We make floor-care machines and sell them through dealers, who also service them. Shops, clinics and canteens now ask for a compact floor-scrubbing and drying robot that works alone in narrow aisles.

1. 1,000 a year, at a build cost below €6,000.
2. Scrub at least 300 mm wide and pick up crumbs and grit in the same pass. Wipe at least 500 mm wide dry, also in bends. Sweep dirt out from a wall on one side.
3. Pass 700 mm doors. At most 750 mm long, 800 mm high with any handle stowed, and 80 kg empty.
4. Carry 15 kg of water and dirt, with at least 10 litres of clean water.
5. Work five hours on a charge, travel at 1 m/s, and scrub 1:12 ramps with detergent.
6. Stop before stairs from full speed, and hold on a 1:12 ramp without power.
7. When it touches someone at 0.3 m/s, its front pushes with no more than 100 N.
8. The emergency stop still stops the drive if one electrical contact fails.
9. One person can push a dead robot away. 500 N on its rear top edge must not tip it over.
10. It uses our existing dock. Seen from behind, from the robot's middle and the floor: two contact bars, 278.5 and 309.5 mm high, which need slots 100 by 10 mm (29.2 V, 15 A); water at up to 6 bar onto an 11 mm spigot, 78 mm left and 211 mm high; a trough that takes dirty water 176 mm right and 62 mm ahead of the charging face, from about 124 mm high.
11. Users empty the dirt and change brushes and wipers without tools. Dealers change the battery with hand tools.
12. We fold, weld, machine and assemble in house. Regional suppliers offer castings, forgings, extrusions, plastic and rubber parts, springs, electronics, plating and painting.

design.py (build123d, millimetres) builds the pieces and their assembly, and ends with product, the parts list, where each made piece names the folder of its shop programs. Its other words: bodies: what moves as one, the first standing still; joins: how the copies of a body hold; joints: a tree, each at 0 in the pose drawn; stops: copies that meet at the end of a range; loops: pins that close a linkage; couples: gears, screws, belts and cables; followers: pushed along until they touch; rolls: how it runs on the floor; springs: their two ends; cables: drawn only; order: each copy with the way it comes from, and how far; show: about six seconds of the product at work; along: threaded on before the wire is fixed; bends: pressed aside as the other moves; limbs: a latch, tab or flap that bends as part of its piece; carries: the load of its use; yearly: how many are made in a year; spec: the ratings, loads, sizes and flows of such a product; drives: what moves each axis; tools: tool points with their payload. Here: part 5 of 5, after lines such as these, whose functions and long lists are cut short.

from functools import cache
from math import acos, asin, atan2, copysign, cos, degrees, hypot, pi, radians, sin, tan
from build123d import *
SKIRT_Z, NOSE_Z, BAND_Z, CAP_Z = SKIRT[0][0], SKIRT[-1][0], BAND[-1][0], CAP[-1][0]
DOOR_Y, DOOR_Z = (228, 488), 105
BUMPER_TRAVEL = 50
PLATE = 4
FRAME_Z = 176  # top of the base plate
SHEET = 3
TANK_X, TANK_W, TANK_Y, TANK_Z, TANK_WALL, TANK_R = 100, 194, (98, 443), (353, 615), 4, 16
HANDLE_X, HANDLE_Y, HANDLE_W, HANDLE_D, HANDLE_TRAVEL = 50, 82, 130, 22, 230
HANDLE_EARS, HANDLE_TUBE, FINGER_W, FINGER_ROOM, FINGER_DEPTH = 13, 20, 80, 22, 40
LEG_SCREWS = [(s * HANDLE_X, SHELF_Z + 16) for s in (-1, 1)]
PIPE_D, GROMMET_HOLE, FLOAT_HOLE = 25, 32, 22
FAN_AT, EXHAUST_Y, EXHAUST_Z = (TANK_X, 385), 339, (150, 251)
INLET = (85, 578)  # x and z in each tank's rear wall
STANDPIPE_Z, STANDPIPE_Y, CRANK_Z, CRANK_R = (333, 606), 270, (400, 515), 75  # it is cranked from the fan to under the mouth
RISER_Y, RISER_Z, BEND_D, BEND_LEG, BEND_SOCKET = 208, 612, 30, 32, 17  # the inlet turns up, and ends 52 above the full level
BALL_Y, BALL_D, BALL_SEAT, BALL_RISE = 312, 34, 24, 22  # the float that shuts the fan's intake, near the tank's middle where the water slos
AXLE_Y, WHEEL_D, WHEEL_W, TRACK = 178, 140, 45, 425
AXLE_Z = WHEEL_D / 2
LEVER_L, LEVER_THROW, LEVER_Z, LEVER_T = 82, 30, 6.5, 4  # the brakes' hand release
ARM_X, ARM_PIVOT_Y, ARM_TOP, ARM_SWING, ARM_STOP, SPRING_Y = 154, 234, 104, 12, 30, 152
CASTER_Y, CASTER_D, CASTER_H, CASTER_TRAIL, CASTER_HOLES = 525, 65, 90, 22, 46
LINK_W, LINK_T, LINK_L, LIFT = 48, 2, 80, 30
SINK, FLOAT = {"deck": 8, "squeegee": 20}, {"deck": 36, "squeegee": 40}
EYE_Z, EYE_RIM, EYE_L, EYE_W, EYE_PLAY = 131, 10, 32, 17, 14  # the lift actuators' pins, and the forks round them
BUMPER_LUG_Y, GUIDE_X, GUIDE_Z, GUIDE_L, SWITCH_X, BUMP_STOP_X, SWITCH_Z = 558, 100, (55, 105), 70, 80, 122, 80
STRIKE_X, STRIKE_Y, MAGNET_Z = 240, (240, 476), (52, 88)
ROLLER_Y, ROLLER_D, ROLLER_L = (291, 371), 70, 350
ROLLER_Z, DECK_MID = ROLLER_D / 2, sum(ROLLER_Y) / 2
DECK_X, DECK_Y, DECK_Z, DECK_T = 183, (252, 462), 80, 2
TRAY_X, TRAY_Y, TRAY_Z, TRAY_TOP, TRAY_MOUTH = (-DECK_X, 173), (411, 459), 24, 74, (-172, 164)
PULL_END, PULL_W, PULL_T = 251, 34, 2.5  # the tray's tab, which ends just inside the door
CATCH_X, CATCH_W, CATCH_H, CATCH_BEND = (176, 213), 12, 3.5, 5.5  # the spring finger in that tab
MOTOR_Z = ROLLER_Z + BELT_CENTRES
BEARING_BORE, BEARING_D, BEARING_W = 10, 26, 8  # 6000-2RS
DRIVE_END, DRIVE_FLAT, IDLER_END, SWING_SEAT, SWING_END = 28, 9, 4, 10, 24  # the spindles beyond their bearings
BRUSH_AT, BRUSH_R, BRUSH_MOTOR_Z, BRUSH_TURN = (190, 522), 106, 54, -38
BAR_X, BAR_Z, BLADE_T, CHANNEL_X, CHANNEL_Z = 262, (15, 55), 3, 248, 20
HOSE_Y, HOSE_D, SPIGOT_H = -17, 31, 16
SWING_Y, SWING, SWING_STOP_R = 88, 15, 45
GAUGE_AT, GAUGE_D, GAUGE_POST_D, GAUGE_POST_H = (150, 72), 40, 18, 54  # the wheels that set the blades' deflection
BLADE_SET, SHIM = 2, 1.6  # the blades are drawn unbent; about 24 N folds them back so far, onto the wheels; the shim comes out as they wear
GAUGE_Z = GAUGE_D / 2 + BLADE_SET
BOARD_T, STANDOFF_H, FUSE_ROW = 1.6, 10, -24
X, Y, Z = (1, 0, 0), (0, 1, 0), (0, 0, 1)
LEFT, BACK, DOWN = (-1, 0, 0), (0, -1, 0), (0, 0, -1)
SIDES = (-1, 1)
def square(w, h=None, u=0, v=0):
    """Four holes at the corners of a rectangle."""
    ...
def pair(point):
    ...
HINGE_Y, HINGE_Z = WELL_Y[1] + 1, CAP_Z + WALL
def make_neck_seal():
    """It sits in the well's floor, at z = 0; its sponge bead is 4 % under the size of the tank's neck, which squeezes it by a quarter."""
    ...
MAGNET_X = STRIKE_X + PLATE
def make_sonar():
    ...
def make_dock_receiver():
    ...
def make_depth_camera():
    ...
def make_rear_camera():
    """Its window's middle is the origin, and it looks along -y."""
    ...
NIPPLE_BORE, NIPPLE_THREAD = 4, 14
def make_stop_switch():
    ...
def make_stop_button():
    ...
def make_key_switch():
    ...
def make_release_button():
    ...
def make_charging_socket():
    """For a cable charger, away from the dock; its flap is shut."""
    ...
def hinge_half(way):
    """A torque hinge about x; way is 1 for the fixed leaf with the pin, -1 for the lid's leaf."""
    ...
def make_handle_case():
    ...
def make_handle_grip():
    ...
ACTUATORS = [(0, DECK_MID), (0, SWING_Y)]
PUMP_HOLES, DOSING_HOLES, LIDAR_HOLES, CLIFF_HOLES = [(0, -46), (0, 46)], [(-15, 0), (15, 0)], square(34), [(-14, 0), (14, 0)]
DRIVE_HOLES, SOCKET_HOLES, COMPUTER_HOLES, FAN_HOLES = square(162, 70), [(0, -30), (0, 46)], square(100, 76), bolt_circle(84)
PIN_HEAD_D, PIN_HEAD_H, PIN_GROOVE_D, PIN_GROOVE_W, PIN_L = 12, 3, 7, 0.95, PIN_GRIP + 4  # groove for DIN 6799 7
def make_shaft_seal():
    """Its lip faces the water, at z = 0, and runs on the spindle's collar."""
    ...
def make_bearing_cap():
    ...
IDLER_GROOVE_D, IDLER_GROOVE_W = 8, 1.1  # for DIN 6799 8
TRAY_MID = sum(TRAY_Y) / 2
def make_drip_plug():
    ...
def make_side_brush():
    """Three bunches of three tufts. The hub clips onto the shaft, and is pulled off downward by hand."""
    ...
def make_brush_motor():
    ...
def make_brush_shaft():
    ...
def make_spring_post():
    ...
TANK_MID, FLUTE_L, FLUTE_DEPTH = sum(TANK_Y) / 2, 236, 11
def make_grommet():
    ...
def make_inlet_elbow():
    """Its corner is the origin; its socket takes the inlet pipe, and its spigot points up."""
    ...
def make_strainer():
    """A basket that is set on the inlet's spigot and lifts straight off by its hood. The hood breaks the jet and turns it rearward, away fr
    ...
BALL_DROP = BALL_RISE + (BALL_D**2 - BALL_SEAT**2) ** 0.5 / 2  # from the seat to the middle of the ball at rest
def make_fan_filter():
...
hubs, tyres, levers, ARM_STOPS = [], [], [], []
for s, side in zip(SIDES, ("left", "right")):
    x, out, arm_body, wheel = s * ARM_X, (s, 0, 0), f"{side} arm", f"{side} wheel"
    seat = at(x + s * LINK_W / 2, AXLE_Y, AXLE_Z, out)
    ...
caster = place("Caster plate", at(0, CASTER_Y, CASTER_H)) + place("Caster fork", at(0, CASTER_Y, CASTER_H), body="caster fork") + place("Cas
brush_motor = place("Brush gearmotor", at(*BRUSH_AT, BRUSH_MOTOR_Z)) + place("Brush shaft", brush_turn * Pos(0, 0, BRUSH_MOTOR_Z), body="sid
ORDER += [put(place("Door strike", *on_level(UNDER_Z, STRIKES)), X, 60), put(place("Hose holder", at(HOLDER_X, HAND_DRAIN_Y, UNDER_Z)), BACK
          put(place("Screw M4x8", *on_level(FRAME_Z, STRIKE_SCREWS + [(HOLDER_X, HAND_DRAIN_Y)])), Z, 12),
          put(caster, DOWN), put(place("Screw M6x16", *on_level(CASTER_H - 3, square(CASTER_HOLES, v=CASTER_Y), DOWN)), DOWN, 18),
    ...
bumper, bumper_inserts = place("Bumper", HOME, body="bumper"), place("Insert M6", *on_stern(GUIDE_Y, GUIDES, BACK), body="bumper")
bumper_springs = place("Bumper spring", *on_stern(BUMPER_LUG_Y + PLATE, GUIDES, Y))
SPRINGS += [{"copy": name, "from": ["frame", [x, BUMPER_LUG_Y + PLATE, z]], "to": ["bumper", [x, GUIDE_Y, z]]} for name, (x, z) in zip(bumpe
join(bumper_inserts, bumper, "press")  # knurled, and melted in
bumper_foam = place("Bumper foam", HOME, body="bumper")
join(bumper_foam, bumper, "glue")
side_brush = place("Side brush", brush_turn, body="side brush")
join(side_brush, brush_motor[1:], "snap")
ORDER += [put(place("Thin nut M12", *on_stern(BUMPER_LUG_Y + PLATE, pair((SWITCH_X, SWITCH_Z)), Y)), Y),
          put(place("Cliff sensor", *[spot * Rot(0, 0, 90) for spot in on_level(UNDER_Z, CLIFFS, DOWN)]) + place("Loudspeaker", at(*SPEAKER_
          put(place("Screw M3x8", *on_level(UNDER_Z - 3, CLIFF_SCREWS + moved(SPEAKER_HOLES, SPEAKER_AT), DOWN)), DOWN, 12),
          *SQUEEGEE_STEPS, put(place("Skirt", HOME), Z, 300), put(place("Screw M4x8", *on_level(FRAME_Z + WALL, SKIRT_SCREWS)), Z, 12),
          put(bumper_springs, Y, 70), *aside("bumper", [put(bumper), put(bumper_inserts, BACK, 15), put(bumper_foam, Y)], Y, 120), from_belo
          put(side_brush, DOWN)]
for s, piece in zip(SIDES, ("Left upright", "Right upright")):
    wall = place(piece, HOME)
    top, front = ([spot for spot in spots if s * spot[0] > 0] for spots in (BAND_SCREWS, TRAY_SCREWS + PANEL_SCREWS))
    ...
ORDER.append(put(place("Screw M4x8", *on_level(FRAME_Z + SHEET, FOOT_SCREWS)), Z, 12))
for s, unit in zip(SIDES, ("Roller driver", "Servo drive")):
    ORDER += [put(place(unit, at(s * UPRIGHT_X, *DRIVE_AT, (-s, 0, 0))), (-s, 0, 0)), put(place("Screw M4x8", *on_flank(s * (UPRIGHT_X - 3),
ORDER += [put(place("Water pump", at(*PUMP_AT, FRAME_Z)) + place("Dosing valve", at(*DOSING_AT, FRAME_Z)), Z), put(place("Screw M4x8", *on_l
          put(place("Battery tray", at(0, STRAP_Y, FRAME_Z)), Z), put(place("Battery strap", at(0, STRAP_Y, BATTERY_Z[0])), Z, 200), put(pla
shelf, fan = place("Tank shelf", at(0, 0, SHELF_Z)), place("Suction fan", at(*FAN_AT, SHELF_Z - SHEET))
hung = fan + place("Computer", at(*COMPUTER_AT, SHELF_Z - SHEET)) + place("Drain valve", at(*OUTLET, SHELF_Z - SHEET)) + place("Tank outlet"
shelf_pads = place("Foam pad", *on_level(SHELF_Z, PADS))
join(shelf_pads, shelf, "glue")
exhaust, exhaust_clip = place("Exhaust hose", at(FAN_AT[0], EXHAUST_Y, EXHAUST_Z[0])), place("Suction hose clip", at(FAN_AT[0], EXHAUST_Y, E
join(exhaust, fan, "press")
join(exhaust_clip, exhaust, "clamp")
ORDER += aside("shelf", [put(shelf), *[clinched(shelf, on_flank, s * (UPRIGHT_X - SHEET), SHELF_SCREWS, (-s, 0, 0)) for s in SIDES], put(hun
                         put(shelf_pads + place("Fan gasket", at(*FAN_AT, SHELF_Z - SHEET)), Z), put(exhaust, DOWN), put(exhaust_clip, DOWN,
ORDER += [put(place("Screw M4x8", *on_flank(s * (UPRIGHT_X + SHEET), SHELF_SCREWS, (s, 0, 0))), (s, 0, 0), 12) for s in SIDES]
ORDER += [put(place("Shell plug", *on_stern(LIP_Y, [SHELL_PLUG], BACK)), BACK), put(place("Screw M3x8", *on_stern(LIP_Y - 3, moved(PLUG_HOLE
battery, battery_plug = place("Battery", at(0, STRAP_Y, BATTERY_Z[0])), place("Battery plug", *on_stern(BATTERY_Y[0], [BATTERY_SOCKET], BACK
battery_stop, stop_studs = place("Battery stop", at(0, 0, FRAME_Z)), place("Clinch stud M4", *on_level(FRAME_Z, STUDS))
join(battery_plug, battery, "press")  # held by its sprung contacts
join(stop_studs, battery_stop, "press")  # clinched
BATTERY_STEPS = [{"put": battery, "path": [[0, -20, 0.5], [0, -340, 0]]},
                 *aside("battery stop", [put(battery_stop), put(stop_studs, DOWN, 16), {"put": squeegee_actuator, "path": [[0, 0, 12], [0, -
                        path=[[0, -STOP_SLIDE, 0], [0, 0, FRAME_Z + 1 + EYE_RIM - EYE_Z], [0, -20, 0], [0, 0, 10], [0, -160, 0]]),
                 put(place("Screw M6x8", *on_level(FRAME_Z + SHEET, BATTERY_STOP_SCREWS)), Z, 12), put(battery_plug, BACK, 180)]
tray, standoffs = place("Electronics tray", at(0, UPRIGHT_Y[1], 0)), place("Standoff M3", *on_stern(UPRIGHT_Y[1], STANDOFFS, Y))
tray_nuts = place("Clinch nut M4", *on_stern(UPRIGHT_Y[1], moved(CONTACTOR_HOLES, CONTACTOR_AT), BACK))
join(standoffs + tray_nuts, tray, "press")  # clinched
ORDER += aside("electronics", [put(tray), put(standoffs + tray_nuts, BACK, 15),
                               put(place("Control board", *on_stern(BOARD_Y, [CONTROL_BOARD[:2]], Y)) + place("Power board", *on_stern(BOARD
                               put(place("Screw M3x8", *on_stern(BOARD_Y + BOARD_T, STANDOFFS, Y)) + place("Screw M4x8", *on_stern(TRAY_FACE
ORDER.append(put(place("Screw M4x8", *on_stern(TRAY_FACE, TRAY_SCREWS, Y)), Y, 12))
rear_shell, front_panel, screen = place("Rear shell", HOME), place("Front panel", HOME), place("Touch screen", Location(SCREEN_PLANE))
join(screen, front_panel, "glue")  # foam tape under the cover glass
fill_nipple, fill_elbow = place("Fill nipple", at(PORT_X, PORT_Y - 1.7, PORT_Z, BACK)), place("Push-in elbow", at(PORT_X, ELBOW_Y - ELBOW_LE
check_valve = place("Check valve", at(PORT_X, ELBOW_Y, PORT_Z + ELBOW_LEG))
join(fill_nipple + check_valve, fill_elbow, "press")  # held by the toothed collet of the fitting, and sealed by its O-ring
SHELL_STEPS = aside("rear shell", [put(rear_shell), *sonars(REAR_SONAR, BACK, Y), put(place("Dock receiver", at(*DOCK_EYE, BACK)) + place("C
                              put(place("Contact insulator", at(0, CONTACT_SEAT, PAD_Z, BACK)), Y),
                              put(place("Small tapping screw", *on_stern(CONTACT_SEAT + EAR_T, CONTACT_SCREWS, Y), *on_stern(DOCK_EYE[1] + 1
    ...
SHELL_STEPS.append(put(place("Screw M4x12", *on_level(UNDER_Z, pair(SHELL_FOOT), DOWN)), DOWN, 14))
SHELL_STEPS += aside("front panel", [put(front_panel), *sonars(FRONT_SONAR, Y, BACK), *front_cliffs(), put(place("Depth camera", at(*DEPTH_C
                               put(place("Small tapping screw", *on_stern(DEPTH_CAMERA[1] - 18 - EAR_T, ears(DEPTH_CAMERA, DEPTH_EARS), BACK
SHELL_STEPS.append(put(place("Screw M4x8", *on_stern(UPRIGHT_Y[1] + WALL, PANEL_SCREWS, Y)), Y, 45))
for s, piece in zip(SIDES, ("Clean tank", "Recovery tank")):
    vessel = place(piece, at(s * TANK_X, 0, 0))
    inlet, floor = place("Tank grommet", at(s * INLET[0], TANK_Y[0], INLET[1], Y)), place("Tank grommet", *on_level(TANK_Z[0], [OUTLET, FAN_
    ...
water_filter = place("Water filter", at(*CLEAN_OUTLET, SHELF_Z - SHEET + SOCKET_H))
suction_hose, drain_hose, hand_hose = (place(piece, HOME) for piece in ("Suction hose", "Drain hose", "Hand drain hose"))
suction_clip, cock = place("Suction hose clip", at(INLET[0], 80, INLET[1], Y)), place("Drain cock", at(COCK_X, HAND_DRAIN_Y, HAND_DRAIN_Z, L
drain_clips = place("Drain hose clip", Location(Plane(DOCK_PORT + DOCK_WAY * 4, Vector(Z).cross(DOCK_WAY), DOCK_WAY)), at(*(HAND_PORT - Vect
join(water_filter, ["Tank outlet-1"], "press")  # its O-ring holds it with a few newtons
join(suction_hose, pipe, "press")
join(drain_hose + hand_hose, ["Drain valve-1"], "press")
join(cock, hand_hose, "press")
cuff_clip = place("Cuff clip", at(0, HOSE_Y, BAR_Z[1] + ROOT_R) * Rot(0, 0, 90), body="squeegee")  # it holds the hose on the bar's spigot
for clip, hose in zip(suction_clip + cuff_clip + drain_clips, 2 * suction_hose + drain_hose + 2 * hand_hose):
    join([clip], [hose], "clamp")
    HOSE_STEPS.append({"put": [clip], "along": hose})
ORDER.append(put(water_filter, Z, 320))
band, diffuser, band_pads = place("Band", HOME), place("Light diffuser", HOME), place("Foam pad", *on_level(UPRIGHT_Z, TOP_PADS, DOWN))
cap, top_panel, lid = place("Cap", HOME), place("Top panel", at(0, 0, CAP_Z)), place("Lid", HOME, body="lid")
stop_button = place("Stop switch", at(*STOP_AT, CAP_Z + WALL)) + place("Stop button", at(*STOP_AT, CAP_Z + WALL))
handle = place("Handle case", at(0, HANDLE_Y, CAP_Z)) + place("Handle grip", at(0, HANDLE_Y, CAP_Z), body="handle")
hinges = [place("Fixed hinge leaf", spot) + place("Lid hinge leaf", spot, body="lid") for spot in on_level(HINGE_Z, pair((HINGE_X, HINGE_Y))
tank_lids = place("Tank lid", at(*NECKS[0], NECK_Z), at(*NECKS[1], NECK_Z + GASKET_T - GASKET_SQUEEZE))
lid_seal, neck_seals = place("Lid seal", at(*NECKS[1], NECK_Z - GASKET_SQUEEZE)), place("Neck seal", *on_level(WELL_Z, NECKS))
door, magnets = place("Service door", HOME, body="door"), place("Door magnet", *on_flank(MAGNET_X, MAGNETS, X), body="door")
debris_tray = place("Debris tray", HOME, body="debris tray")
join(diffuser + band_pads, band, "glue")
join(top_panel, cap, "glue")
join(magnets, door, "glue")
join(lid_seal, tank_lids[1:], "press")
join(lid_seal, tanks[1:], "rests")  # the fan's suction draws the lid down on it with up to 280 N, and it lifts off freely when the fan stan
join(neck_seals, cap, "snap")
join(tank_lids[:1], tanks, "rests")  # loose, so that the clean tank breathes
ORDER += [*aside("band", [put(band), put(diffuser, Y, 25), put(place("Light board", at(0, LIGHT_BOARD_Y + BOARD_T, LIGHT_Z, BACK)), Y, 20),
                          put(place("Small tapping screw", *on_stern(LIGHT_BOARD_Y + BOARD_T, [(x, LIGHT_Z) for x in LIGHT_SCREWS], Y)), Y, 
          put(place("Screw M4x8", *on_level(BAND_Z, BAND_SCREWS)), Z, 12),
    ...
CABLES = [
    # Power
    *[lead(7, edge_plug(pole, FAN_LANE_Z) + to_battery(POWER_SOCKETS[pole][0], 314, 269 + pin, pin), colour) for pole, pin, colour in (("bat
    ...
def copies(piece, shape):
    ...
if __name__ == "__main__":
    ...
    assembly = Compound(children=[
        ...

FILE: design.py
        *copies("Bearing outer ring", ring(15.2, BEARING_D, BEARING_W)),  # Bearing outer ring
        *copies("Bearing inner ring", ring(BEARING_BORE, 15.1, BEARING_W)),  # Bearing inner ring
        *copies("Shaft seal", make_shaft_seal()),  # Shaft seal
        *copies("Bearing cap", make_bearing_cap()),  # Bearing cap
        *copies("Brush gearmotor", make_brush_motor()),  # Brush gearmotor
        *copies("Brush shaft", make_brush_shaft()),  # Brush shaft
        *copies("Side brush", make_side_brush()),  # Side brush
        *copies("Battery", make_battery()),  # Battery
        *copies("Battery plug", make_battery_plug()),  # Battery plug
        *copies("Servo drive", drive_box(31, 9)),  # Servo drive
        *copies("Roller driver", drive_box(25, 7)),  # Roller driver
        *copies("Computer", make_computer()),  # Computer
        *copies("Contactor", make_contactor()),  # Contactor
        *copies("Lidar", make_lidar()),  # Lidar
        *copies("Depth camera", make_depth_camera()),  # Depth camera
        *copies("Rear camera", make_rear_camera()),  # Rear camera
        *copies("Touch screen", make_screen()),  # Touch screen
        *copies("Ultrasonic sensor", make_sonar()),  # Ultrasonic sensor
        *copies("Dock receiver", make_dock_receiver()),  # Dock receiver
        *copies("Cliff sensor", make_cliff_sensor()),  # Cliff sensor
        *copies("Loudspeaker", make_speaker()),  # Loudspeaker
        *copies("Shell plug", make_shell_plug()),  # Shell plug
        *copies("Bumper switch", make_bumper_switch()),  # Bumper switch
        *copies("Switch plunger", make_plunger()),  # Switch plunger
        *copies("Stop switch", make_stop_switch()),  # Stop switch
        *copies("Stop button", make_stop_button()),  # Stop button
        *copies("Stop switch nut", ring(22, 29, 6)),  # Stop switch nut
        *copies("Key switch", make_key_switch()),  # Key switch
        *copies("Release button", make_release_button()),  # Release button
        *copies("Charging socket", make_charging_socket()),  # Charging socket
        *copies("Key switch nut", ring(19, 26, 5)),  # Key switch nut
        *copies("Suction fan", make_fan()),  # Suction fan
        *copies("Water pump", make_pump()),  # Water pump
        *copies("Dosing valve", make_dosing_valve()),  # Dosing valve
        *copies("Drain valve", make_drain_valve()),  # Drain valve
        *copies("Water filter", make_water_filter()),  # Water filter
        *copies("Tank outlet", make_tank_outlet()),  # Tank outlet
        *copies("Fill valve", make_fill_valve()),  # Fill valve
        *copies("Float switch", make_float_switch()),  # Float switch
        *copies("Float seal", make_float_seal()),  # Float seal
        *copies("Tank grommet", make_grommet()),  # Tank grommet
        *copies("Neck seal", make_neck_seal()),  # Neck seal
        *copies("Port washer", ring(12.2, 28, 2)),  # Port washer
        *copies("Inlet elbow", make_inlet_elbow()),  # Inlet elbow
        *copies("Strainer", make_strainer()),  # Strainer
        *copies("Fan filter", make_fan_filter()),  # Fan filter
        *copies("Demister", make_demister()),  # Demister
        *copies("Float ball", make_float_ball()),  # Float ball
        *copies("Fan gasket", ring(PIPE_D, 38, 7)),  # Fan gasket
        *copies("Push-in elbow", make_elbow()),  # Push-in elbow
        *copies("Push-in union", make_union()),  # Push-in union
        *copies("Check valve", make_check_valve()),  # Check valve
        *copies("Drip plug", make_drip_plug()),  # Drip plug
        *copies("Suction hose", make_suction_hose()),  # Suction hose
        *copies("Drain hose", make_drain_hose()),  # Drain hose
        *copies("Hand drain hose", make_hand_hose()),  # Hand drain hose

        *copies("Exhaust hose", ring(PIPE_D - 0.2, HOSE_D, EXHAUST_Z[1] - EXHAUST_Z[0])),  # Exhaust hose
        *copies("Drain cock", make_drain_cock()),  # Drain cock
        *copies("Hose holder", make_hose_holder()),  # Hose holder
        *copies("Suction hose clip", hose_clip(HOSE_D)),  # Suction hose clip
        *copies("Cuff clip", hose_clip(HOSE_D, 14)),  # Cuff clip
        *copies("Drain hose clip", hose_clip(26)),  # Drain hose clip
        *copies("Small grommet", cable_grommet(14.2)),  # Small grommet
        *copies("Cable grommet", cable_grommet(20)),  # Cable grommet
        *copies("Peg grommet", cable_grommet(14, SHEET)),  # Peg grommet
        *copies("Fixed hinge leaf", hinge_half(1)),  # Fixed hinge leaf
        *copies("Lid hinge leaf", hinge_half(-1)),  # Lid hinge leaf
        *copies("Handle case", make_handle_case()),  # Handle case
        *copies("Handle grip", make_handle_grip()),  # Handle grip
        *copies("Hand screw", hand_screw(5, 14, 17, 10)),  # Hand screw
        *copies("Thumb screw", hand_screw(4, 8, 16, 8)),  # Thumb screw
        *copies("Shoulder screw", make_shoulder_screw()),  # Shoulder screw
        *copies("Spring post", make_spring_post()),  # Spring post
        *copies("Screw M3x8", cap_screw(3, 8)),  # Screw M3x8
        *copies("Screw M4x8", button_screw(8)),  # Screw M4x8
        *copies("Screw M4x10", button_screw(10)),  # Screw M4x10
        *copies("Screw M4x12", button_screw(12)),  # Screw M4x12
        *copies("Screw M6x8", cap_screw(6, 8)),  # Screw M6x8
        *copies("Screw M6x16", cap_screw(6, 16)),  # Screw M6x16
        *copies("Screw M8x16", cap_screw(8, 16)),  # Screw M8x16
        *copies("Small tapping screw", tapping_screw(2.9, 9.5)),  # Small tapping screw
        *copies("Large tapping screw", tapping_screw(4.2, 16)),  # Large tapping screw
        *copies("Set screw M3", set_screw(3, 4)),  # Set screw M3
        *copies("Set screw M4", set_screw(4, 6)),  # Set screw M4
        *copies("Axle nut", nut(16, 24, 8)),  # Axle nut
        *copies("Thin nut M12", nut(12, 18, 6)),  # Thin nut M12
        *copies("Lock nut M4", nut(4, 7, 3.2, 1.8)),  # Lock nut M4
        *copies("Lock nut M6", nut(6, 10, 5.2, 1.8)),  # Lock nut M6
        *copies("Lock nut M8", nut(8, 13, 6.8, 2.4)),  # Lock nut M8
        *copies("Washer M8", ring(8.4, 16, 1.6)),  # Washer M8
        *copies("Pin clip", e_clip(PIN_GROOVE_D, 0.9)),  # Pin clip
        *copies("Idler clip", e_clip(IDLER_GROOVE_D, 1)),  # Idler clip
        *copies("Insert M5", insert(5, 8)),  # Insert M5
        *copies("Insert M6", insert(6, 10)),  # Insert M6
        *copies("Clinch nut M4", make_clinch_nut()),  # Clinch nut M4
        *copies("Clinch stud M4", make_clinch_stud()),  # Clinch stud M4
        *copies("Standoff M3", ring(3, 4.2, STANDOFF_H)),  # Standoff M3
        *copies("Door magnet", make_magnet()),  # Door magnet
    ])


# ================================================================ Product
def made(folder, material, finish, **more):
    return {"folder": folder, "material": material, "finish": finish, **more}


def bought(name, finish=None, grams=None, **more):
    return {key: value for key, value in {"bought": name, "finish": finish, "grams": grams, **more}.items() if value}


def stud(d, pitch, z0, z1):
    return {"male": True, "d": d, "pitch": pitch, "from": [0, 0, z0], "to": [0, 0, z1]}


def tapped(d, pitch, points, z0, z1):
    return [{"male": False, "d": d, "pitch": pitch, "from": [x, y, z0], "to": [x, y, z1]} for x, y in points]


def cross_tapped(d, pitch, z, r0, r1):
    return [{"male": False, "d": d, "pitch": pitch, "from": [0, r1, z], "to": [0, r0, z]}]


def joint(name, kind, on, point, axis, moves=None, **more):
    return {"name": name, "type": kind, "on": on, "moves": moves or name, "at": point, "axis": axis, **more}


BLUE, CHARCOAL, POWDER = "#a9cadb plastic", "#2b2e31 plastic", "black paint"
STEEL, STAINLESS = "mild steel S235", "stainless steel 304"
HUB_MOTOR = "hub servo motor 140 x 45, 24 V 150 W, 7 N m, spring-applied brake 8 N m with a latching hand release and its switch, 1400-line encoder, sealed bearings, PU tyre"
BEARING = "sealed stainless ball bearing S6000-2RS, 10 x 26 x 8"
CASTER, GAUGE_CASTER = "swivel castor 65 x 25, plate 60 x 60, 60 kg", "rigid stem castor 40 x 16, M8"
ACTUATOR = "linear actuator 24 V 15 W, 300 N, 50 mm, 10 mm/s, self-locking lead screw, two limit switches, position potentiometer"
ROLLER_MOTOR, BRUSH_MOTOR = "brushless motor 42 x 81, 24 V 78 W, 4000 rpm, 0.185 N m, Hall sensors", "gear motor 37 mm, 24 V 15 W, 30:1, 150 rpm, 8 mm shaft with two flats and a groove"
LIMIT_SWITCH, STOP_SWITCH = "long-stroke plunger limit switch M12, NC, opens at 2 mm, 49 mm overtravel", "emergency stop switch 22 mm, two NC contacts, turn to reset"
HINGE, HANDLE = "torque hinge 40 x 36, 0.7 N m", "telescopic trolley handle with push-button lock and finger well, aluminium tubes with M6 feet"
SHUT_OFF = "push-on ball float shut-off with mesh cage for 25 mm pipe"
LIFTS, DECK_LINK, SQUEEGEE_LINK = ("deck", "squeegee"), "upper left deck link", "upper squeegee link"

product = {
    "name": "C2 floor scrubbing robot",
    "yearly": 1000,
    "pieces": {
        "Rear shell": made("rear_shell", "PC-ABS", BLUE),
        "Front panel": made("front_panel", "PC-ABS", BLUE),
        "Skirt": made("skirt", "PP", CHARCOAL),
        "Band": made("band", "PC-ABS", "black plastic"),
        "Cap": made("cap", "PC-ABS", BLUE),
        "Top panel": made("top_panel", "acrylic", CHARCOAL),
        "Lid": made("lid", "PC-ABS", CHARCOAL),
        "Light diffuser": made("light_diffuser", "PC", "#45c8ff plastic"),
        "Service door": made("service_door", "ABS", CHARCOAL),
        "Bumper": made("bumper", "ABS", CHARCOAL),
        "Bumper foam": made("bumper_foam", "foam", "black rubber"),
        "Sonar bezel": made("sonar_bezel", "ABS", "black plastic"),
        "Charging contact": made("charging_contact", "copper", "#26262a metal"),
        "Contact insulator": made("contact_insulator", "PBT-GF30 V0", "black plastic"),
        "Fill nipple": made("fill_nipple", "brass C360", "brass", threads=[stud(12, 1, 0, -NIPPLE_THREAD)]),
        "Base plate": made("base_plate", STEEL, POWDER),
        "Link lug": made("link_lug", STEEL, POWDER),
        "Wheel lug": made("wheel_lug", STEEL, POWDER),
        "Anti-tip skid": made("anti_tip_skid", STEEL, POWDER),
        "Door strike": made("door_strike", STEEL, POWDER),
        "Bumper lug": made("bumper_lug", STEEL, POWDER),
        "Bumper gusset": made("bumper_gusset", STEEL, POWDER),
        "Caster bracket": made("caster_bracket", STEEL, POWDER),
        "Brush bracket": made("brush_bracket", STEEL, POWDER),
        "Cliff bracket": made("cliff_bracket", STEEL, POWDER),
        "Side rib": made("side_rib", STEEL, POWDER),
        "Cross rib": made("cross_rib", STEEL, POWDER),
        "Shell foot": made("shell_foot", STEEL, POWDER),
        "Left upright": made("left_upright", STEEL, POWDER),
        "Right upright": made("right_upright", STEEL, POWDER),
        "Tank shelf": made("tank_shelf", STEEL, POWDER),
        "Battery tray": made("battery_tray", "aluminium 5052-H32", "aluminium"),
        "Battery strap": made("battery_strap", STAINLESS, "stainless steel"),
        "Battery stop": made("battery_stop", "aluminium 5052-H32", "aluminium"),
        "Electronics tray": made("electronics_tray", "aluminium 5052-H32", "aluminium"),
        "Wheel arm": made("wheel_arm", STEEL, POWDER),
        "Wheel spring": made("wheel_spring", "spring steel", "zinc steel"),
        "Bumper spring": made("bumper_spring", STAINLESS, "stainless steel"),
        "Centring spring": made("centring_spring", STAINLESS, "stainless steel"),
        "Lift link": made("lift_link", STEEL, POWDER),
        "Pivot pin": made("pivot_pin", STAINLESS, "stainless steel"),
        "Deck hood": made("deck_hood", STAINLESS, "stainless steel"),
        "Tray rail": made("tray_rail", STAINLESS, "stainless steel"),
        "Deck bracket": made("deck_bracket", STAINLESS, "stainless steel"),
        "Lift bracket": made("lift_bracket", STAINLESS, "stainless steel"),
        "Motor plate": made("motor_plate", STAINLESS, "stainless steel"),
        "End plate": made("end_plate", STAINLESS, "stainless steel"),
        "Belt cover": made("belt_cover", "ABS", "black plastic"),
        "Bearing housing": made("bearing_housing", "aluminium 6061-T6", "aluminium"),
        "Swing housing": made("swing_housing", "aluminium 6061-T6", "aluminium"),
        "Drive spindle": made("drive_spindle", "stainless steel 303", "stainless steel"),
        "Idler spindle": made("idler_spindle", "stainless steel 303", "stainless steel"),
        "Swing spindle": made("swing_spindle", "stainless steel 303", "stainless steel", threads=[stud(8, 1.25, -SWING_SEAT, -SWING_END)]),
        "Debris tray": made("debris_tray", "PP", "grey plastic"),
        "Drip tube": made("drip_tube", STAINLESS, "stainless steel"),
        "Squeegee bar": made("squeegee_bar", "PA6-GF30", CHARCOAL),
        "Inner channel": made("inner_channel", "PA6-GF30", CHARCOAL),
        "Rear blade": made("rear_blade", "rubber NR", "#1590cf rubber"),
        "Front blade": made("front_blade", "rubber NR", "#1590cf rubber"),
        "End seal": made("end_seal", "foam", "black rubber"),
        "Squeegee arm": made("squeegee_arm", STEEL, POWDER),
        "Squeegee carrier": made("squeegee_carrier", STEEL, POWDER),
        "Carrier cheek": made("carrier_cheek", STEEL, POWDER),
        "Swing spacer": made("swing_spacer", "stainless steel 303", "stainless steel"),
        "Gauge post": made("gauge_post", "stainless steel 303", "stainless steel"),
        "Clean tank": made("clean_tank", "HDPE", "white plastic"),
        "Recovery tank": made("recovery_tank", "HDPE", "grey plastic"),
        "Tank lid": made("tank_lid", "PP", "blue plastic"),
        "Lid seal": made("lid_seal", "foam", "black rubber"),
        "Standpipe": made("standpipe", "PVC", "grey plastic"),
        "Inlet pipe": made("inlet_pipe", "PVC", "grey plastic"),
        "Foam pad": made("foam_pad", "foam", "black rubber"),
        "Control board": made("control_board", "FR4", "green plastic"),
        "Power board": made("power_board", "FR4", "green plastic"),
        "Light board": made("light_board", "FR4", "white plastic"),
        "Hub stator": bought(HUB_MOTOR, "steel", 1600, threads=[stud(16, 1.5, -PLATE, -16)]),
        "Hub rotor": bought(HUB_MOTOR, "black paint", 1000),
        "Hub brake": bought(HUB_MOTOR, "steel", 420),
        "Brake lever": bought(HUB_MOTOR, "#8a2a2a paint", 40),
        "Tyre": bought(HUB_MOTOR, "dark grey rubber", 250),
        "Caster plate": bought(CASTER, "zinc steel", 130),
        "Caster fork": bought(CASTER, "zinc steel", 150),
        "Caster wheel": bought(CASTER, "grey plastic", 100),
        "Gauge fork": bought(GAUGE_CASTER, "black paint", 60, threads=[stud(8, 1.25, BAR_Z[1] - SHIM, BAR_Z[1] - SHIM + 20)]),
        "Gauge wheel": bought(GAUGE_CASTER, "#8a2a2a plastic", 22),
        "Rubber buffer": bought("conical rubber buffer 22 x 26 with M6 stud", "black rubber", 18, threads=[stud(6, 1, 0, -6)]),
        "Skid cap": bought("non-marking end cap for flat bar 10 x 6", "dark grey rubber", 2, material="TPU"),
        "Flanged bush": bought("polymer flanged plain bearing 8 x 10 x 5", "dark grey plastic", 0.4, material="acetal (POM)"),
        "Actuator case": bought(ACTUATOR, "dark grey paint", 560),
        "Actuator rod": bought(ACTUATOR, "stainless steel", 110),
        "Roller motor": bought(ROLLER_MOTOR, "black paint", 480, threads=tapped(3, 0.5, square(31), 0, 6)),
        "Roller motor rotor": bought(ROLLER_MOTOR, "steel", 160),
        "Roller pulley": bought("timing pulley HTD 3M, 48 teeth, bore 10", "aluminium", 50, threads=cross_tapped(4, 0.7, -23.5, 5, 11)),
        "Motor pulley": bought("timing pulley HTD 3M, 16 teeth, bore 5", "aluminium", 7, threads=cross_tapped(3, 0.5, -22, 2.5, 7)),
        "Toothed belt": bought("toothed belt HTD 240-3M-9", "black rubber", 6, material="rubber"),
        "Brush roller": bought("nylon scrubbing roller 70 x 350 on a PP core", "dark grey plastic", 420),
        "Bearing outer ring": bought(BEARING, "stainless steel", 13),
        "Bearing inner ring": bought(BEARING, "stainless steel", 6),
        "Shaft seal": bought("rotary shaft lip seal 14 x 22 x 4, stainless spring", "black rubber", 2, material="rubber NBR"),
        "Bearing cap": bought("domed sealing cap for a 22 mm bore", "black rubber", 2, material="rubber NBR"),
        "Brush gearmotor": bought(BRUSH_MOTOR, "zinc steel", 260, threads=tapped(3, 0.5, square(22), 0, 6)),
        "Brush shaft": bought(BRUSH_MOTOR, "steel", 35),
        "Side brush": bought("side brush 212, nine nylon tufts set at 22 degrees, clip-on hub with a sprung ring", "black plastic", 60),
        "Battery": bought("LiFePO4 battery 25.6 V 50 Ah with protection board (BMS), charge gauge on CAN, 60 A fuse and thermistor", "#27496d plastic", 12000),
        "Battery plug": bought("keyed battery plug with pull grip, two 120 A contacts for 10 to 16 mm2 and three signal contacts", "red plastic", 90),
        "Servo drive": bought("two-channel hub servo drive 24 V, 15 A a channel, 30 A peak, CAN, enable and forward-limit inputs", "black paint", 450),
        "Roller driver": bought("two-channel brushless motor driver 24 V, 5 A a channel, 15 A peak, CAN, enable input", "aluminium", 330),
        "Computer": bought("fanless navigation computer 12 V 15 W with inertial unit, Wi-Fi and 4G", "aluminium", 450, threads=tapped(4, 0.7, COMPUTER_HOLES, 0, -9)),
        "Contactor": bought("DC contactor 80 A with M5 studs and a mirror contact, coil 24 V 3 W", "black plastic", 130),
        "Lidar": bought("planar lidar 25 m, 5 V 2 W", "black plastic", 190, threads=tapped(3, 0.5, LIDAR_HOLES, 0, 6)),
        "Depth camera": bought("depth camera 5 V 2 W", "black plastic", 75),
        "Rear camera": bought("camera module behind a black window, 5 V 1 W", "black plastic", 35),
        "Touch screen": bought("10.1 inch touch screen with cover glass, 5 V 4 W", "black plastic", 520),
        "Ultrasonic sensor": bought("twin-probe ultrasonic sensor 12 V 0.2 W, CAN", "#555b63 plastic", 18),
        "Dock receiver": bought("infrared dock receiver 12 V 0.2 W, CAN", "black plastic", 10),
        "Cliff sensor": bought("time-of-flight cliff sensor, 0.05 to 2 m, pulse-width output at 100 Hz, 5 V 0.1 W", "black plastic", 8),
        "Loudspeaker": bought("waterproof USB loudspeaker with amplifier, 5 V 3 W", "black plastic", 55),
        "Shell plug": bought("sealed latching plug and socket, two 20 A and four signal contacts", "black plastic", 25),
        "Bumper switch": bought(LIMIT_SWITCH, "black plastic", 52, threads=[stud(12, 1, 0, 13)]),
        "Switch plunger": bought(LIMIT_SWITCH, "stainless steel", 19),
        "Stop switch": bought(STOP_SWITCH, "black plastic", 35, threads=[stud(22, 1, 0, -16)]),
        "Stop button": bought(STOP_SWITCH, "#b3202c plastic", 8),
        "Stop switch nut": bought("knurled panel ring M22 x 1", "black plastic", 2, threads=tapped(22, 1, [(0, 0)], 0, 6)),
        "Key switch": bought("key switch 19 mm, 30 V 10 A", "chrome", 30, threads=[stud(19, 1, 0, -14)]),
        "Release button": bought("sealed push button 19 mm, two NO contacts, 30 V 3 A", "chrome", 20, threads=[stud(19, 1, 0, -14)]),
        "Charging socket": bought("sealed charging socket 22 mm with flap, two shrouded 20 A contacts and a pilot", "black plastic", 25, threads=[stud(22, 1, 0, -16)]),
        "Key switch nut": bought("knurled panel ring M19 x 1", "chrome", 6, threads=tapped(19, 1, [(0, 0)], 0, 5)),
        "Suction fan": bought("bypass suction fan 24 V 200 W, 16 kPa, with driver and silencer", "black plastic", 1100, threads=tapped(4, 0.7, FAN_HOLES, 0, -9)),
        "Water pump": bought("diaphragm pump 24 V 10 W, 1 L/min, push-in ports", "black plastic", 240),
        "Dosing valve": bought("solenoid dosing valve 24 V 4 W, push-in ports", "white plastic", 90),
        "Drain valve": bought("electric drain valve DN16 with a swivel outlet and an open side port, 24 V 8 W", "grey plastic", 260, threads=tapped(4, 0.7, SOCKET_HOLES, 0, -9)),
        "Water filter": bought("lift-out mesh filter cartridge with stem and O-ring", "white plastic", 25),
        "Tank outlet": bought("flanged tank outlet 25 mm with push-in port for 8 mm tube", "white plastic", 45, threads=tapped(4, 0.7, SOCKET_HOLES, 0, -9)),
        "Fill valve": bought("miniature float valve with push-in port for 8 mm tube, 6 bar", "white plastic", 35),
        "Float switch": bought("side-entry float switch", "white plastic", 20),
        "Float seal": bought("push-in tank seal 18 x 22", "black rubber", 2, material="rubber EPDM"),
        "Tank grommet": bought("tank grommet for 25 mm pipe", "black rubber", 6, material="rubber EPDM"),
        "Neck seal": bought("edge seal with a sponge bead for 3 mm panels, ring 570 long", "black rubber", 30, material="rubber EPDM"),
        "Port washer": bought("rubber washer 12 x 28 x 2", "black rubber", 1, material="rubber EPDM"),
        "Inlet elbow": bought("PVC street elbow 90 degrees for 25 mm pipe", "grey plastic", 20, material="PVC"),
        "Strainer": bought("lift-out debris basket 72 x 36 with splash hood, for 25 mm pipe", "white plastic", 25, material="PP"),
        "Fan filter": bought(SHUT_OFF, "white plastic", 40, material="PVC"),
        "Demister": bought("open-cell foam filter sleeve 40 x 53 x 51, 20 ppi", "dark grey rubber", 2, material="foam"),
        "Float ball": bought(SHUT_OFF, "white plastic", 4),
        "Fan gasket": bought("closed-cell foam gasket 25 x 38 x 7", "black rubber", 1, material="foam"),
        "Push-in elbow": bought("push-in elbow for 8 mm tube", "white plastic", 8),
        "Push-in union": bought("push-in union for 8 mm tube", "white plastic", 6),
        "Check valve": bought("plug-in check valve for 8 mm tube, opens at 0.1 bar, 10 bar", "white plastic", 9),
        "Drip plug": bought("tube end plug 6 mm", "black rubber", 0.4, material="rubber EPDM"),
        "Suction hose": bought("stretch suction hose, bore 25", "black rubber", 150, material="TPU"),
        "Drain hose": bought("moulded 90 degree elbow hose, bore 19.5, legs 60 x 200", "black rubber", 65, material="rubber EPDM"),
        "Hand drain hose": bought("stretch drain hose 4:1, bore 20", "black rubber", 80, material="TPU"),
        "Exhaust hose": bought("air hose, bore 25", "black rubber", 30, material="rubber EPDM"),
        "Drain cock": bought("quarter-turn ball cock DN16 with a 20 mm hose tail", "black plastic", 35),
        "Hose holder": bought("snap-in pipe holder 26 with M4 nut", "black plastic", 5, threads=tapped(4, 0.7, [(0, 0)], 0, -5)),
        "Suction hose clip": bought("hose band clip 31", "stainless steel", 8),
        "Cuff clip": bought("hose band clip 31 with wing screw, black", "black paint", 8),
        "Drain hose clip": bought("hose band clip 26", "stainless steel", 7),
        "Small grommet": bought("cable grommet 8 x 14", "black rubber", 1, material="rubber"),
        "Cable grommet": bought("cable grommet 14 x 20", "black rubber", 2, material="rubber"),
        "Peg grommet": bought("grommet 8 x 14 for 3 mm sheet", "black rubber", 1, material="rubber"),
        "Fixed hinge leaf": bought(HINGE, "black paint", 11),
        "Lid hinge leaf": bought(HINGE, "black paint", 10),
        "Handle case": bought(HANDLE, "black plastic", 260, threads=[{"male": False, "d": 6, "pitch": 1, "from": [x, -HANDLE_TUBE / 2, z - CAP_Z], "to": [x, HANDLE_TUBE / 2, z - CAP_Z]} for x, z in LEG_SCREWS]),
        "Handle grip": bought(HANDLE, CHARCOAL, 190),
        "Hand screw": bought("knurled hand screw M5 x 14, stainless", "stainless steel", 18, threads=[stud(5, 0.8, 0, -14)]),
        "Thumb screw": bought("knurled thumb screw M4 x 8, stainless", "stainless steel", 12, threads=[stud(4, 0.7, 0, -8)]),
        "Shoulder screw": bought("shoulder screw 8 x 70, M6, to ISO 7379", "stainless steel", 35, threads=[stud(6, 1, 0, -9.5)]),
        "Spring post": bought("spring anchor post 6 x 17, M4", "stainless steel", 4, threads=[stud(4, 0.7, 0, -4)]),
        "Screw M3x8": bought("ISO4762 M3x8", "stainless steel"),
        "Screw M4x8": bought("ISO7380 M4x8", "stainless steel"),
        "Screw M4x10": bought("ISO7380 M4x10", "stainless steel"),
        "Screw M4x12": bought("ISO7380 M4x12", "stainless steel"),
        "Screw M6x8": bought("ISO4762 M6x8", "stainless steel"),
        "Screw M6x16": bought("ISO4762 M6x16", "stainless steel"),
        "Screw M8x16": bought("ISO4762 M8x16", "stainless steel"),
        "Small tapping screw": bought("TAPPING 2.9x9.5", "stainless steel"),
        "Large tapping screw": bought("TAPPING 4.2x16", "stainless steel"),
        "Set screw M3": bought("ISO4026 M3x4", "stainless steel"),
        "Set screw M4": bought("ISO4026 M4x6", "stainless steel"),
        "Axle nut": bought("ISO4035 M16x1.5", "stainless steel"),
        "Thin nut M12": bought("ISO4035 M12x1", "stainless steel"),
        "Lock nut M4": bought("ISO10511 M4", "stainless steel"),
        "Lock nut M6": bought("ISO7040 M6", "stainless steel"),
        "Lock nut M8": bought("ISO7040 M8", "stainless steel"),
        "Washer M8": bought("ISO7089 M8", "stainless steel"),
        "Pin clip": bought("DIN6799 7", "stainless steel"),
        "Idler clip": bought("DIN6799 8", "stainless steel"),
        "Insert M5": bought("INSERT M5x8"),
        "Insert M6": bought("INSERT M6x10"),
        "Clinch nut M4": bought("CLINCH M4"),
        "Clinch stud M4": bought("STUD M4x14"),
        "Standoff M3": bought("STANDOFF M3x10"),
        "Door magnet": bought("MAGNET 10x3"),
    },
    "bodies": BODIES,
    "joins": JOINS,
    "joints": [
        *[j for s, side in zip(SIDES, ("left", "right")) for j in (
            joint(f"{side} arm", "hinge", "frame", (s * ARM_X, ARM_PIVOT_Y, AXLE_Z), X, range=[-ARM_SWING, 0]),
            joint(f"{side} wheel", "hinge", f"{side} arm", (s * TRACK / 2, AXLE_Y, AXLE_Z), LEFT))],
        *[joint(f"{side} brake lever", "hinge", f"{side} arm", (s * TRACK / 2, AXLE_Y, AXLE_Z), LEFT, range=[0, LEVER_THROW], holds_by=[lever, hub[0]]) for s, side, lever, hub in zip(SIDES, ("left", "right"), levers, hubs)],
        joint("caster swivel", "hinge", "frame", (0, CASTER_Y, CASTER_H - 14), Z, "caster fork"),
        joint("caster wheel", "hinge", "caster fork", (0, CASTER_Y - CASTER_TRAIL, CASTER_D / 2), LEFT),
        joint("side brush", "hinge", "frame", (*BRUSH_AT, BRUSH_MOTOR_Z), Z),
        *[joint(f"{lift} lift", "slide", "frame", (*spot, FRAME_Z), Z, f"{lift} rod", range=[-SINK[lift], LIFT], after={f"{lift} float.slide": 0}) for lift, spot in zip(LIFTS, ACTUATORS)],
        *[joint(link, "hinge", "frame", root, X) for link, (root, _) in LINKS.items()],
        joint("deck pin", "hinge", DECK_LINK, LINKS[DECK_LINK][1], X, "deck"),
        joint("carrier pin", "hinge", SQUEEGEE_LINK, LINKS[SQUEEGEE_LINK][1], X, "carrier"),

        *[joint(f"{lift} float", "turn-slide", body, (*spot, EYE_Z), DOWN, about=X, range={"slide": [0, FLOAT[lift]]}, holds_by="load", after={f"{lift} lift": -SINK[lift]})
          for lift, body, spot in zip(LIFTS, ("deck", "carrier"), ACTUATORS)],
        *[j for y, end in zip(ROLLER_Y, ("rear", "front")) for j in (
            joint(f"{end} roller", "hinge", "deck", (0, y, ROLLER_Z), X),
            joint(f"{end} rotor", "hinge", "deck", (-DECK_X, y, MOTOR_Z), X))],
        joint("squeegee swing", "hinge", "carrier", (0, SWING_Y, BAR_Z[1]), Z, "squeegee", range=[-SWING, SWING]),
        *[joint(f"{side} gauge wheel", "hinge", "squeegee", (*spot, GAUGE_Z), LEFT) for side, spot in zip(("left", "right"), pair(GAUGE_AT))],
        joint("bumper", "slide", "frame", (0, BUMPER_LUG_Y, SWITCH_Z), BACK, range=[0, BUMPER_TRAVEL]),  # it also tilts on its loose guides
        *[joint(f"{side} plunger", "slide", "frame", (s * SWITCH_X, BUMPER_LUG_Y, SWITCH_Z), BACK, range=[0, BUMPER_TRAVEL + 1]) for s, side in zip(SIDES, ("left", "right"))],
        joint("lid", "hinge", "frame", (0, HINGE_Y, HINGE_Z), LEFT, range=[0, 100], holds_by=hinges[0]),
        joint("handle", "slide", "frame", (0, HANDLE_Y, CAP_Z), Z, range=[0, HANDLE_TRAVEL], holds_by=handle),
        joint("float ball", "slide", "frame", (FAN_AT[0], BALL_Y, STANDPIPE_Z[1] - BALL_DROP), Z, range=[0, BALL_RISE], holds_by="load"),
        joint("door", "slide", "frame", (MAGNET_X, sum(DOOR_Y) / 2, sum(MAGNET_Z) / 2), X, range=[0, 500], loose=True),  # four magnets hold it to the strikes, and it is pulled off by hand
        joint("debris tray", "slide", "deck", (0, TRAY_MID, TRAY_Z), X, range=[0, 460], comes_out=True, after={"tray catch": CATCH_BEND}),
    ],
    "limbs": [{"name": "tray catch", "of": debris_tray[0], "at": (CATCH_X[1], TRAY_MID, TRAY_TOP - PULL_T / 2), "axis": BACK, "range": [0, CATCH_BEND],
               "box": [(CATCH_X[0] - 1, TRAY_MID - CATCH_W / 2 - 1, TRAY_TOP - PULL_T - 1), (CATCH_X[1], TRAY_MID + CATCH_W / 2 + 1, TRAY_TOP + CATCH_H + 1)]}],
    "loops": [
        *[{"between": [link, "deck" if tip[0] else "carrier"], "at": tip, "axis": X} for link, (_, tip) in LINKS.items() if link not in (DECK_LINK, SQUEEGEE_LINK)],
        *[{"between": [f"{lift} rod", f"{lift} float"], "type": "slot", "at": (*spot, EYE_Z), "axis": X, "along": Y} for lift, spot in zip(LIFTS, ACTUATORS)],
    ],
    "couples": COUPLES,
    "followers": [{"joint": f"{side} plunger", "between": [plunger, bumper[0]], "toward": -1} for side, plunger in zip(("left", "right"), plungers)],
    "stops": [
        *ARM_STOPS,
        *[{"joint": f"{side} brake lever", "at": end, "between": [lever, hub[0]]} for side, lever, hub in zip(("left", "right"), levers, hubs) for end in (0, LEVER_THROW)],
        *[{"joint": f"{lift} float.slide", "at": end, "between": eye["put"] + fork[:1]} for lift, eye, fork in zip(LIFTS, (deck_eye, carrier_eye), (lift_bracket, carrier_cheeks)) for end in (0, FLOAT[lift])],
        *[{"joint": "squeegee swing", "at": s * SWING, "between": swing_stop + carrier} for s in SIDES],
        {"joint": "bumper", "at": 0, "between": ["Shoulder screw-1", bumper_lugs[0]]},
        {"joint": "bumper", "at": BUMPER_TRAVEL, "between": bumper + bumper_lugs[:1]},
        {"joint": "lid", "at": 0, "between": lid + cap},
        *[{"joint": "handle", "at": end, "between": handle} for end in (0, HANDLE_TRAVEL)],
        *[{"joint": "float ball", "at": end, "between": ball + cage} for end in (0, BALL_RISE)],
        {"joint": "debris tray", "at": 0, "between": debris_tray + motor_plate},
    ],
    "springs": SPRINGS,
    "bends": [suction_hose + squeegee_bar],  # the hose's cuff is clipped on the bar's spigot, and lifts and swings with it
    "rolls": {"along": Y, "wheels": [["left wheel", tyres[0]], ["right wheel", tyres[1]], ["caster wheel", caster[2]], ["left gauge wheel", gauge_wheels[0]], ["right gauge wheel", gauge_wheels[1]]]},
    # Without current the hubs' brakes give 2 x 8 N m, or 229 N, three times the pull of a 1:12 ramp; on damp tile the tyres pass on only 140 N of it.
    # A dead robot is pushed with both brake levers up, and charged by cable at the socket in its cap.
    # The lifts' screws lock themselves. The squeegee's runs from limit switch to limit switch; the deck's is stopped short by its potentiometer.
    "drives": [
        *[{"joint": f"{side} wheel", "by": hub, "rated": 7, "peak": 18, "speed": 984, "brake": True} for side, hub in zip(("left", "right"), hubs)],
        *[{"joint": f"{end} roller", "by": [motor, rotor], "rated": 0.52, "peak": 1.4, "speed": 7800} for end, motor, rotor in zip(("rear", "front"), roller_motors, rotors)],
        {"joint": "side brush", "by": brush_motor, "rated": 0.5, "peak": 1.5, "speed": 900},
        *[{"joint": lift, "by": [case, rod], "rated": 300, "peak": 400, "speed": 10} for lift, case, rod in zip(("deck lift", "squeegee lift"), actuator_cases, actuator_rods)],
    ],
    "tools": [{"on": shelf[0], "at": [0, TANK_MID, sum(TANK_Z) / 2], "payload_kg": 15}],  # up to 13 litres, shared between the two tanks, and the dirt
    "carries": [{"on": shelf, "newtons": 150}],
    # Rails
    #   Battery, 25.6 V (23 to 29.2), 50 Ah, 60 A, and 100 A for 10 s: its 60 A fuse -> 120 A plug -> 10 mm2 -> ring lugs on the power board's 85 A studs.
    #   Charge, 29.2 V 15 A: rear contacts -> shell plug -> ideal diode, or the cap's socket, 2.5 mm2 -> 20 A fuse -> battery.
    #   Motor rail, 25.6 V, 33 A, 68 A at all peaks: stud, 10 mm2 -> contactor -> stud -> three fuses, each with an XT60. 30 A, 4 mm2: servo drive, 16 A, peak 38.
    #     25 A, 4 mm2: roller driver, 8 A, peak 21. 15 A, 2.5 mm2: fan, 9 A.
    #     A relay first charges the drives' capacitors through 10 ohms, with 2.6 A at most; the contactor closes when the rail is within 2 V of the battery.
    #     Before each start the contactor's mirror contact must be shut and the rail must be dead, so a weld is found.
    #   Logic rail, 25.6 V, 5 A: battery -> 7.5 A fuse -> control board -> key switch. From it 12 V 3 A (computer, bus, light), 5 V and 3.3 V.
    #   Stop rail, 25.6 V, 3.5 A: logic rail -> the stop button's first contact -> brakes, coils of contactor and relay, H-bridges, pump and valves.
    #   Enable line, 12 V: the button's second contact, on a lead of its own -> enable inputs of servo drive and roller driver.
    #     Either contact alone takes the torque off, and the controller compares the two. The release button feeds the brakes from the logic rail for as long as it is held.
    #   Forward line, 12 V: either bumper switch pulls it low without the controller, and the servo drive then brakes at once and runs only backward.
    # Loads
    #   Hub motors with encoders, brakes and the levers' switches: servo drive, one 6 mm cable each through the hollow shaft. Roller motors with Hall sensors: roller driver, 5 mm.
    #   Brakes, 7 W each: a MOSFET of the control board, with a 20 V clamp so that they fall in quickly, 3 mm to the servo drive's brake terminals.
    #   Two lift actuators, 4 mm, and the side brush, 3 mm: a DRV8871 each. Pump, dosing valve, drain valve, both coils and light: a MOSFET each, 3 mm.
    #   Fan: its own driver, 6 mm, with speed and tacho lines from the control board, 3 mm; it stands while the speed line is low.
    #   Six cliff sensors: an input each. Each sends its range as a pulse every 10 ms; a line that stays high or low counts as a drop.
    #   Floats, bumper switches, mirror contact, the lifts' potentiometers and the voltages of dock, rails and enable line: inputs of the control board.
    #   Sonars, dock receiver, the battery's gauge, both drives and the computer: CAN. Lidar, both cameras, loudspeaker and screen: USB from the computer.
    "cables": CABLES,
    "order": ORDER,
    "show": [
        {"move": {"deck lift": LIFT, "squeegee lift": LIFT, "deck float.slide": 0, "squeegee float.slide": 0}, "seconds": 1},
        {"move": {"deck lift": -SINK["deck"], "squeegee lift": -SINK["squeegee"], "deck float.slide": SINK["deck"], "squeegee float.slide": SINK["squeegee"], "roll": 150, "side brush": 360}, "seconds": 1},
        {"move": {"roll": 550, "side brush": 1440, "rear roller": 2160, "front roller": -2160, "squeegee swing": 12}, "seconds": 1.5, "steady": True},
        {"move": {"roll": 950, "side brush": 2520, "rear roller": 4320, "front roller": -4320, "squeegee swing": -12}, "seconds": 1.5, "steady": True},
        {"move": {"squeegee swing": 0, "lid": 90, "handle": HANDLE_TRAVEL}, "seconds": 1.5},
    ],
    "spec": {"size": [586, 700, 704], "grams": 68000, "volts": 25.6,
             "watts": 256, "run_hours": 5,  # the mean with the fan turned down; at full suction it is about 430 W for 3 hours
             "flows": [{"of": "water", "bar": 0.16, "in": [0, HOSE_Y, BAR_Z[1] + 5], "out": [INLET[0], RISER_Y, RISER_Z - 5], "bore": 18}]},  # air with water in it, at up to 0.16 bar below the room's
}
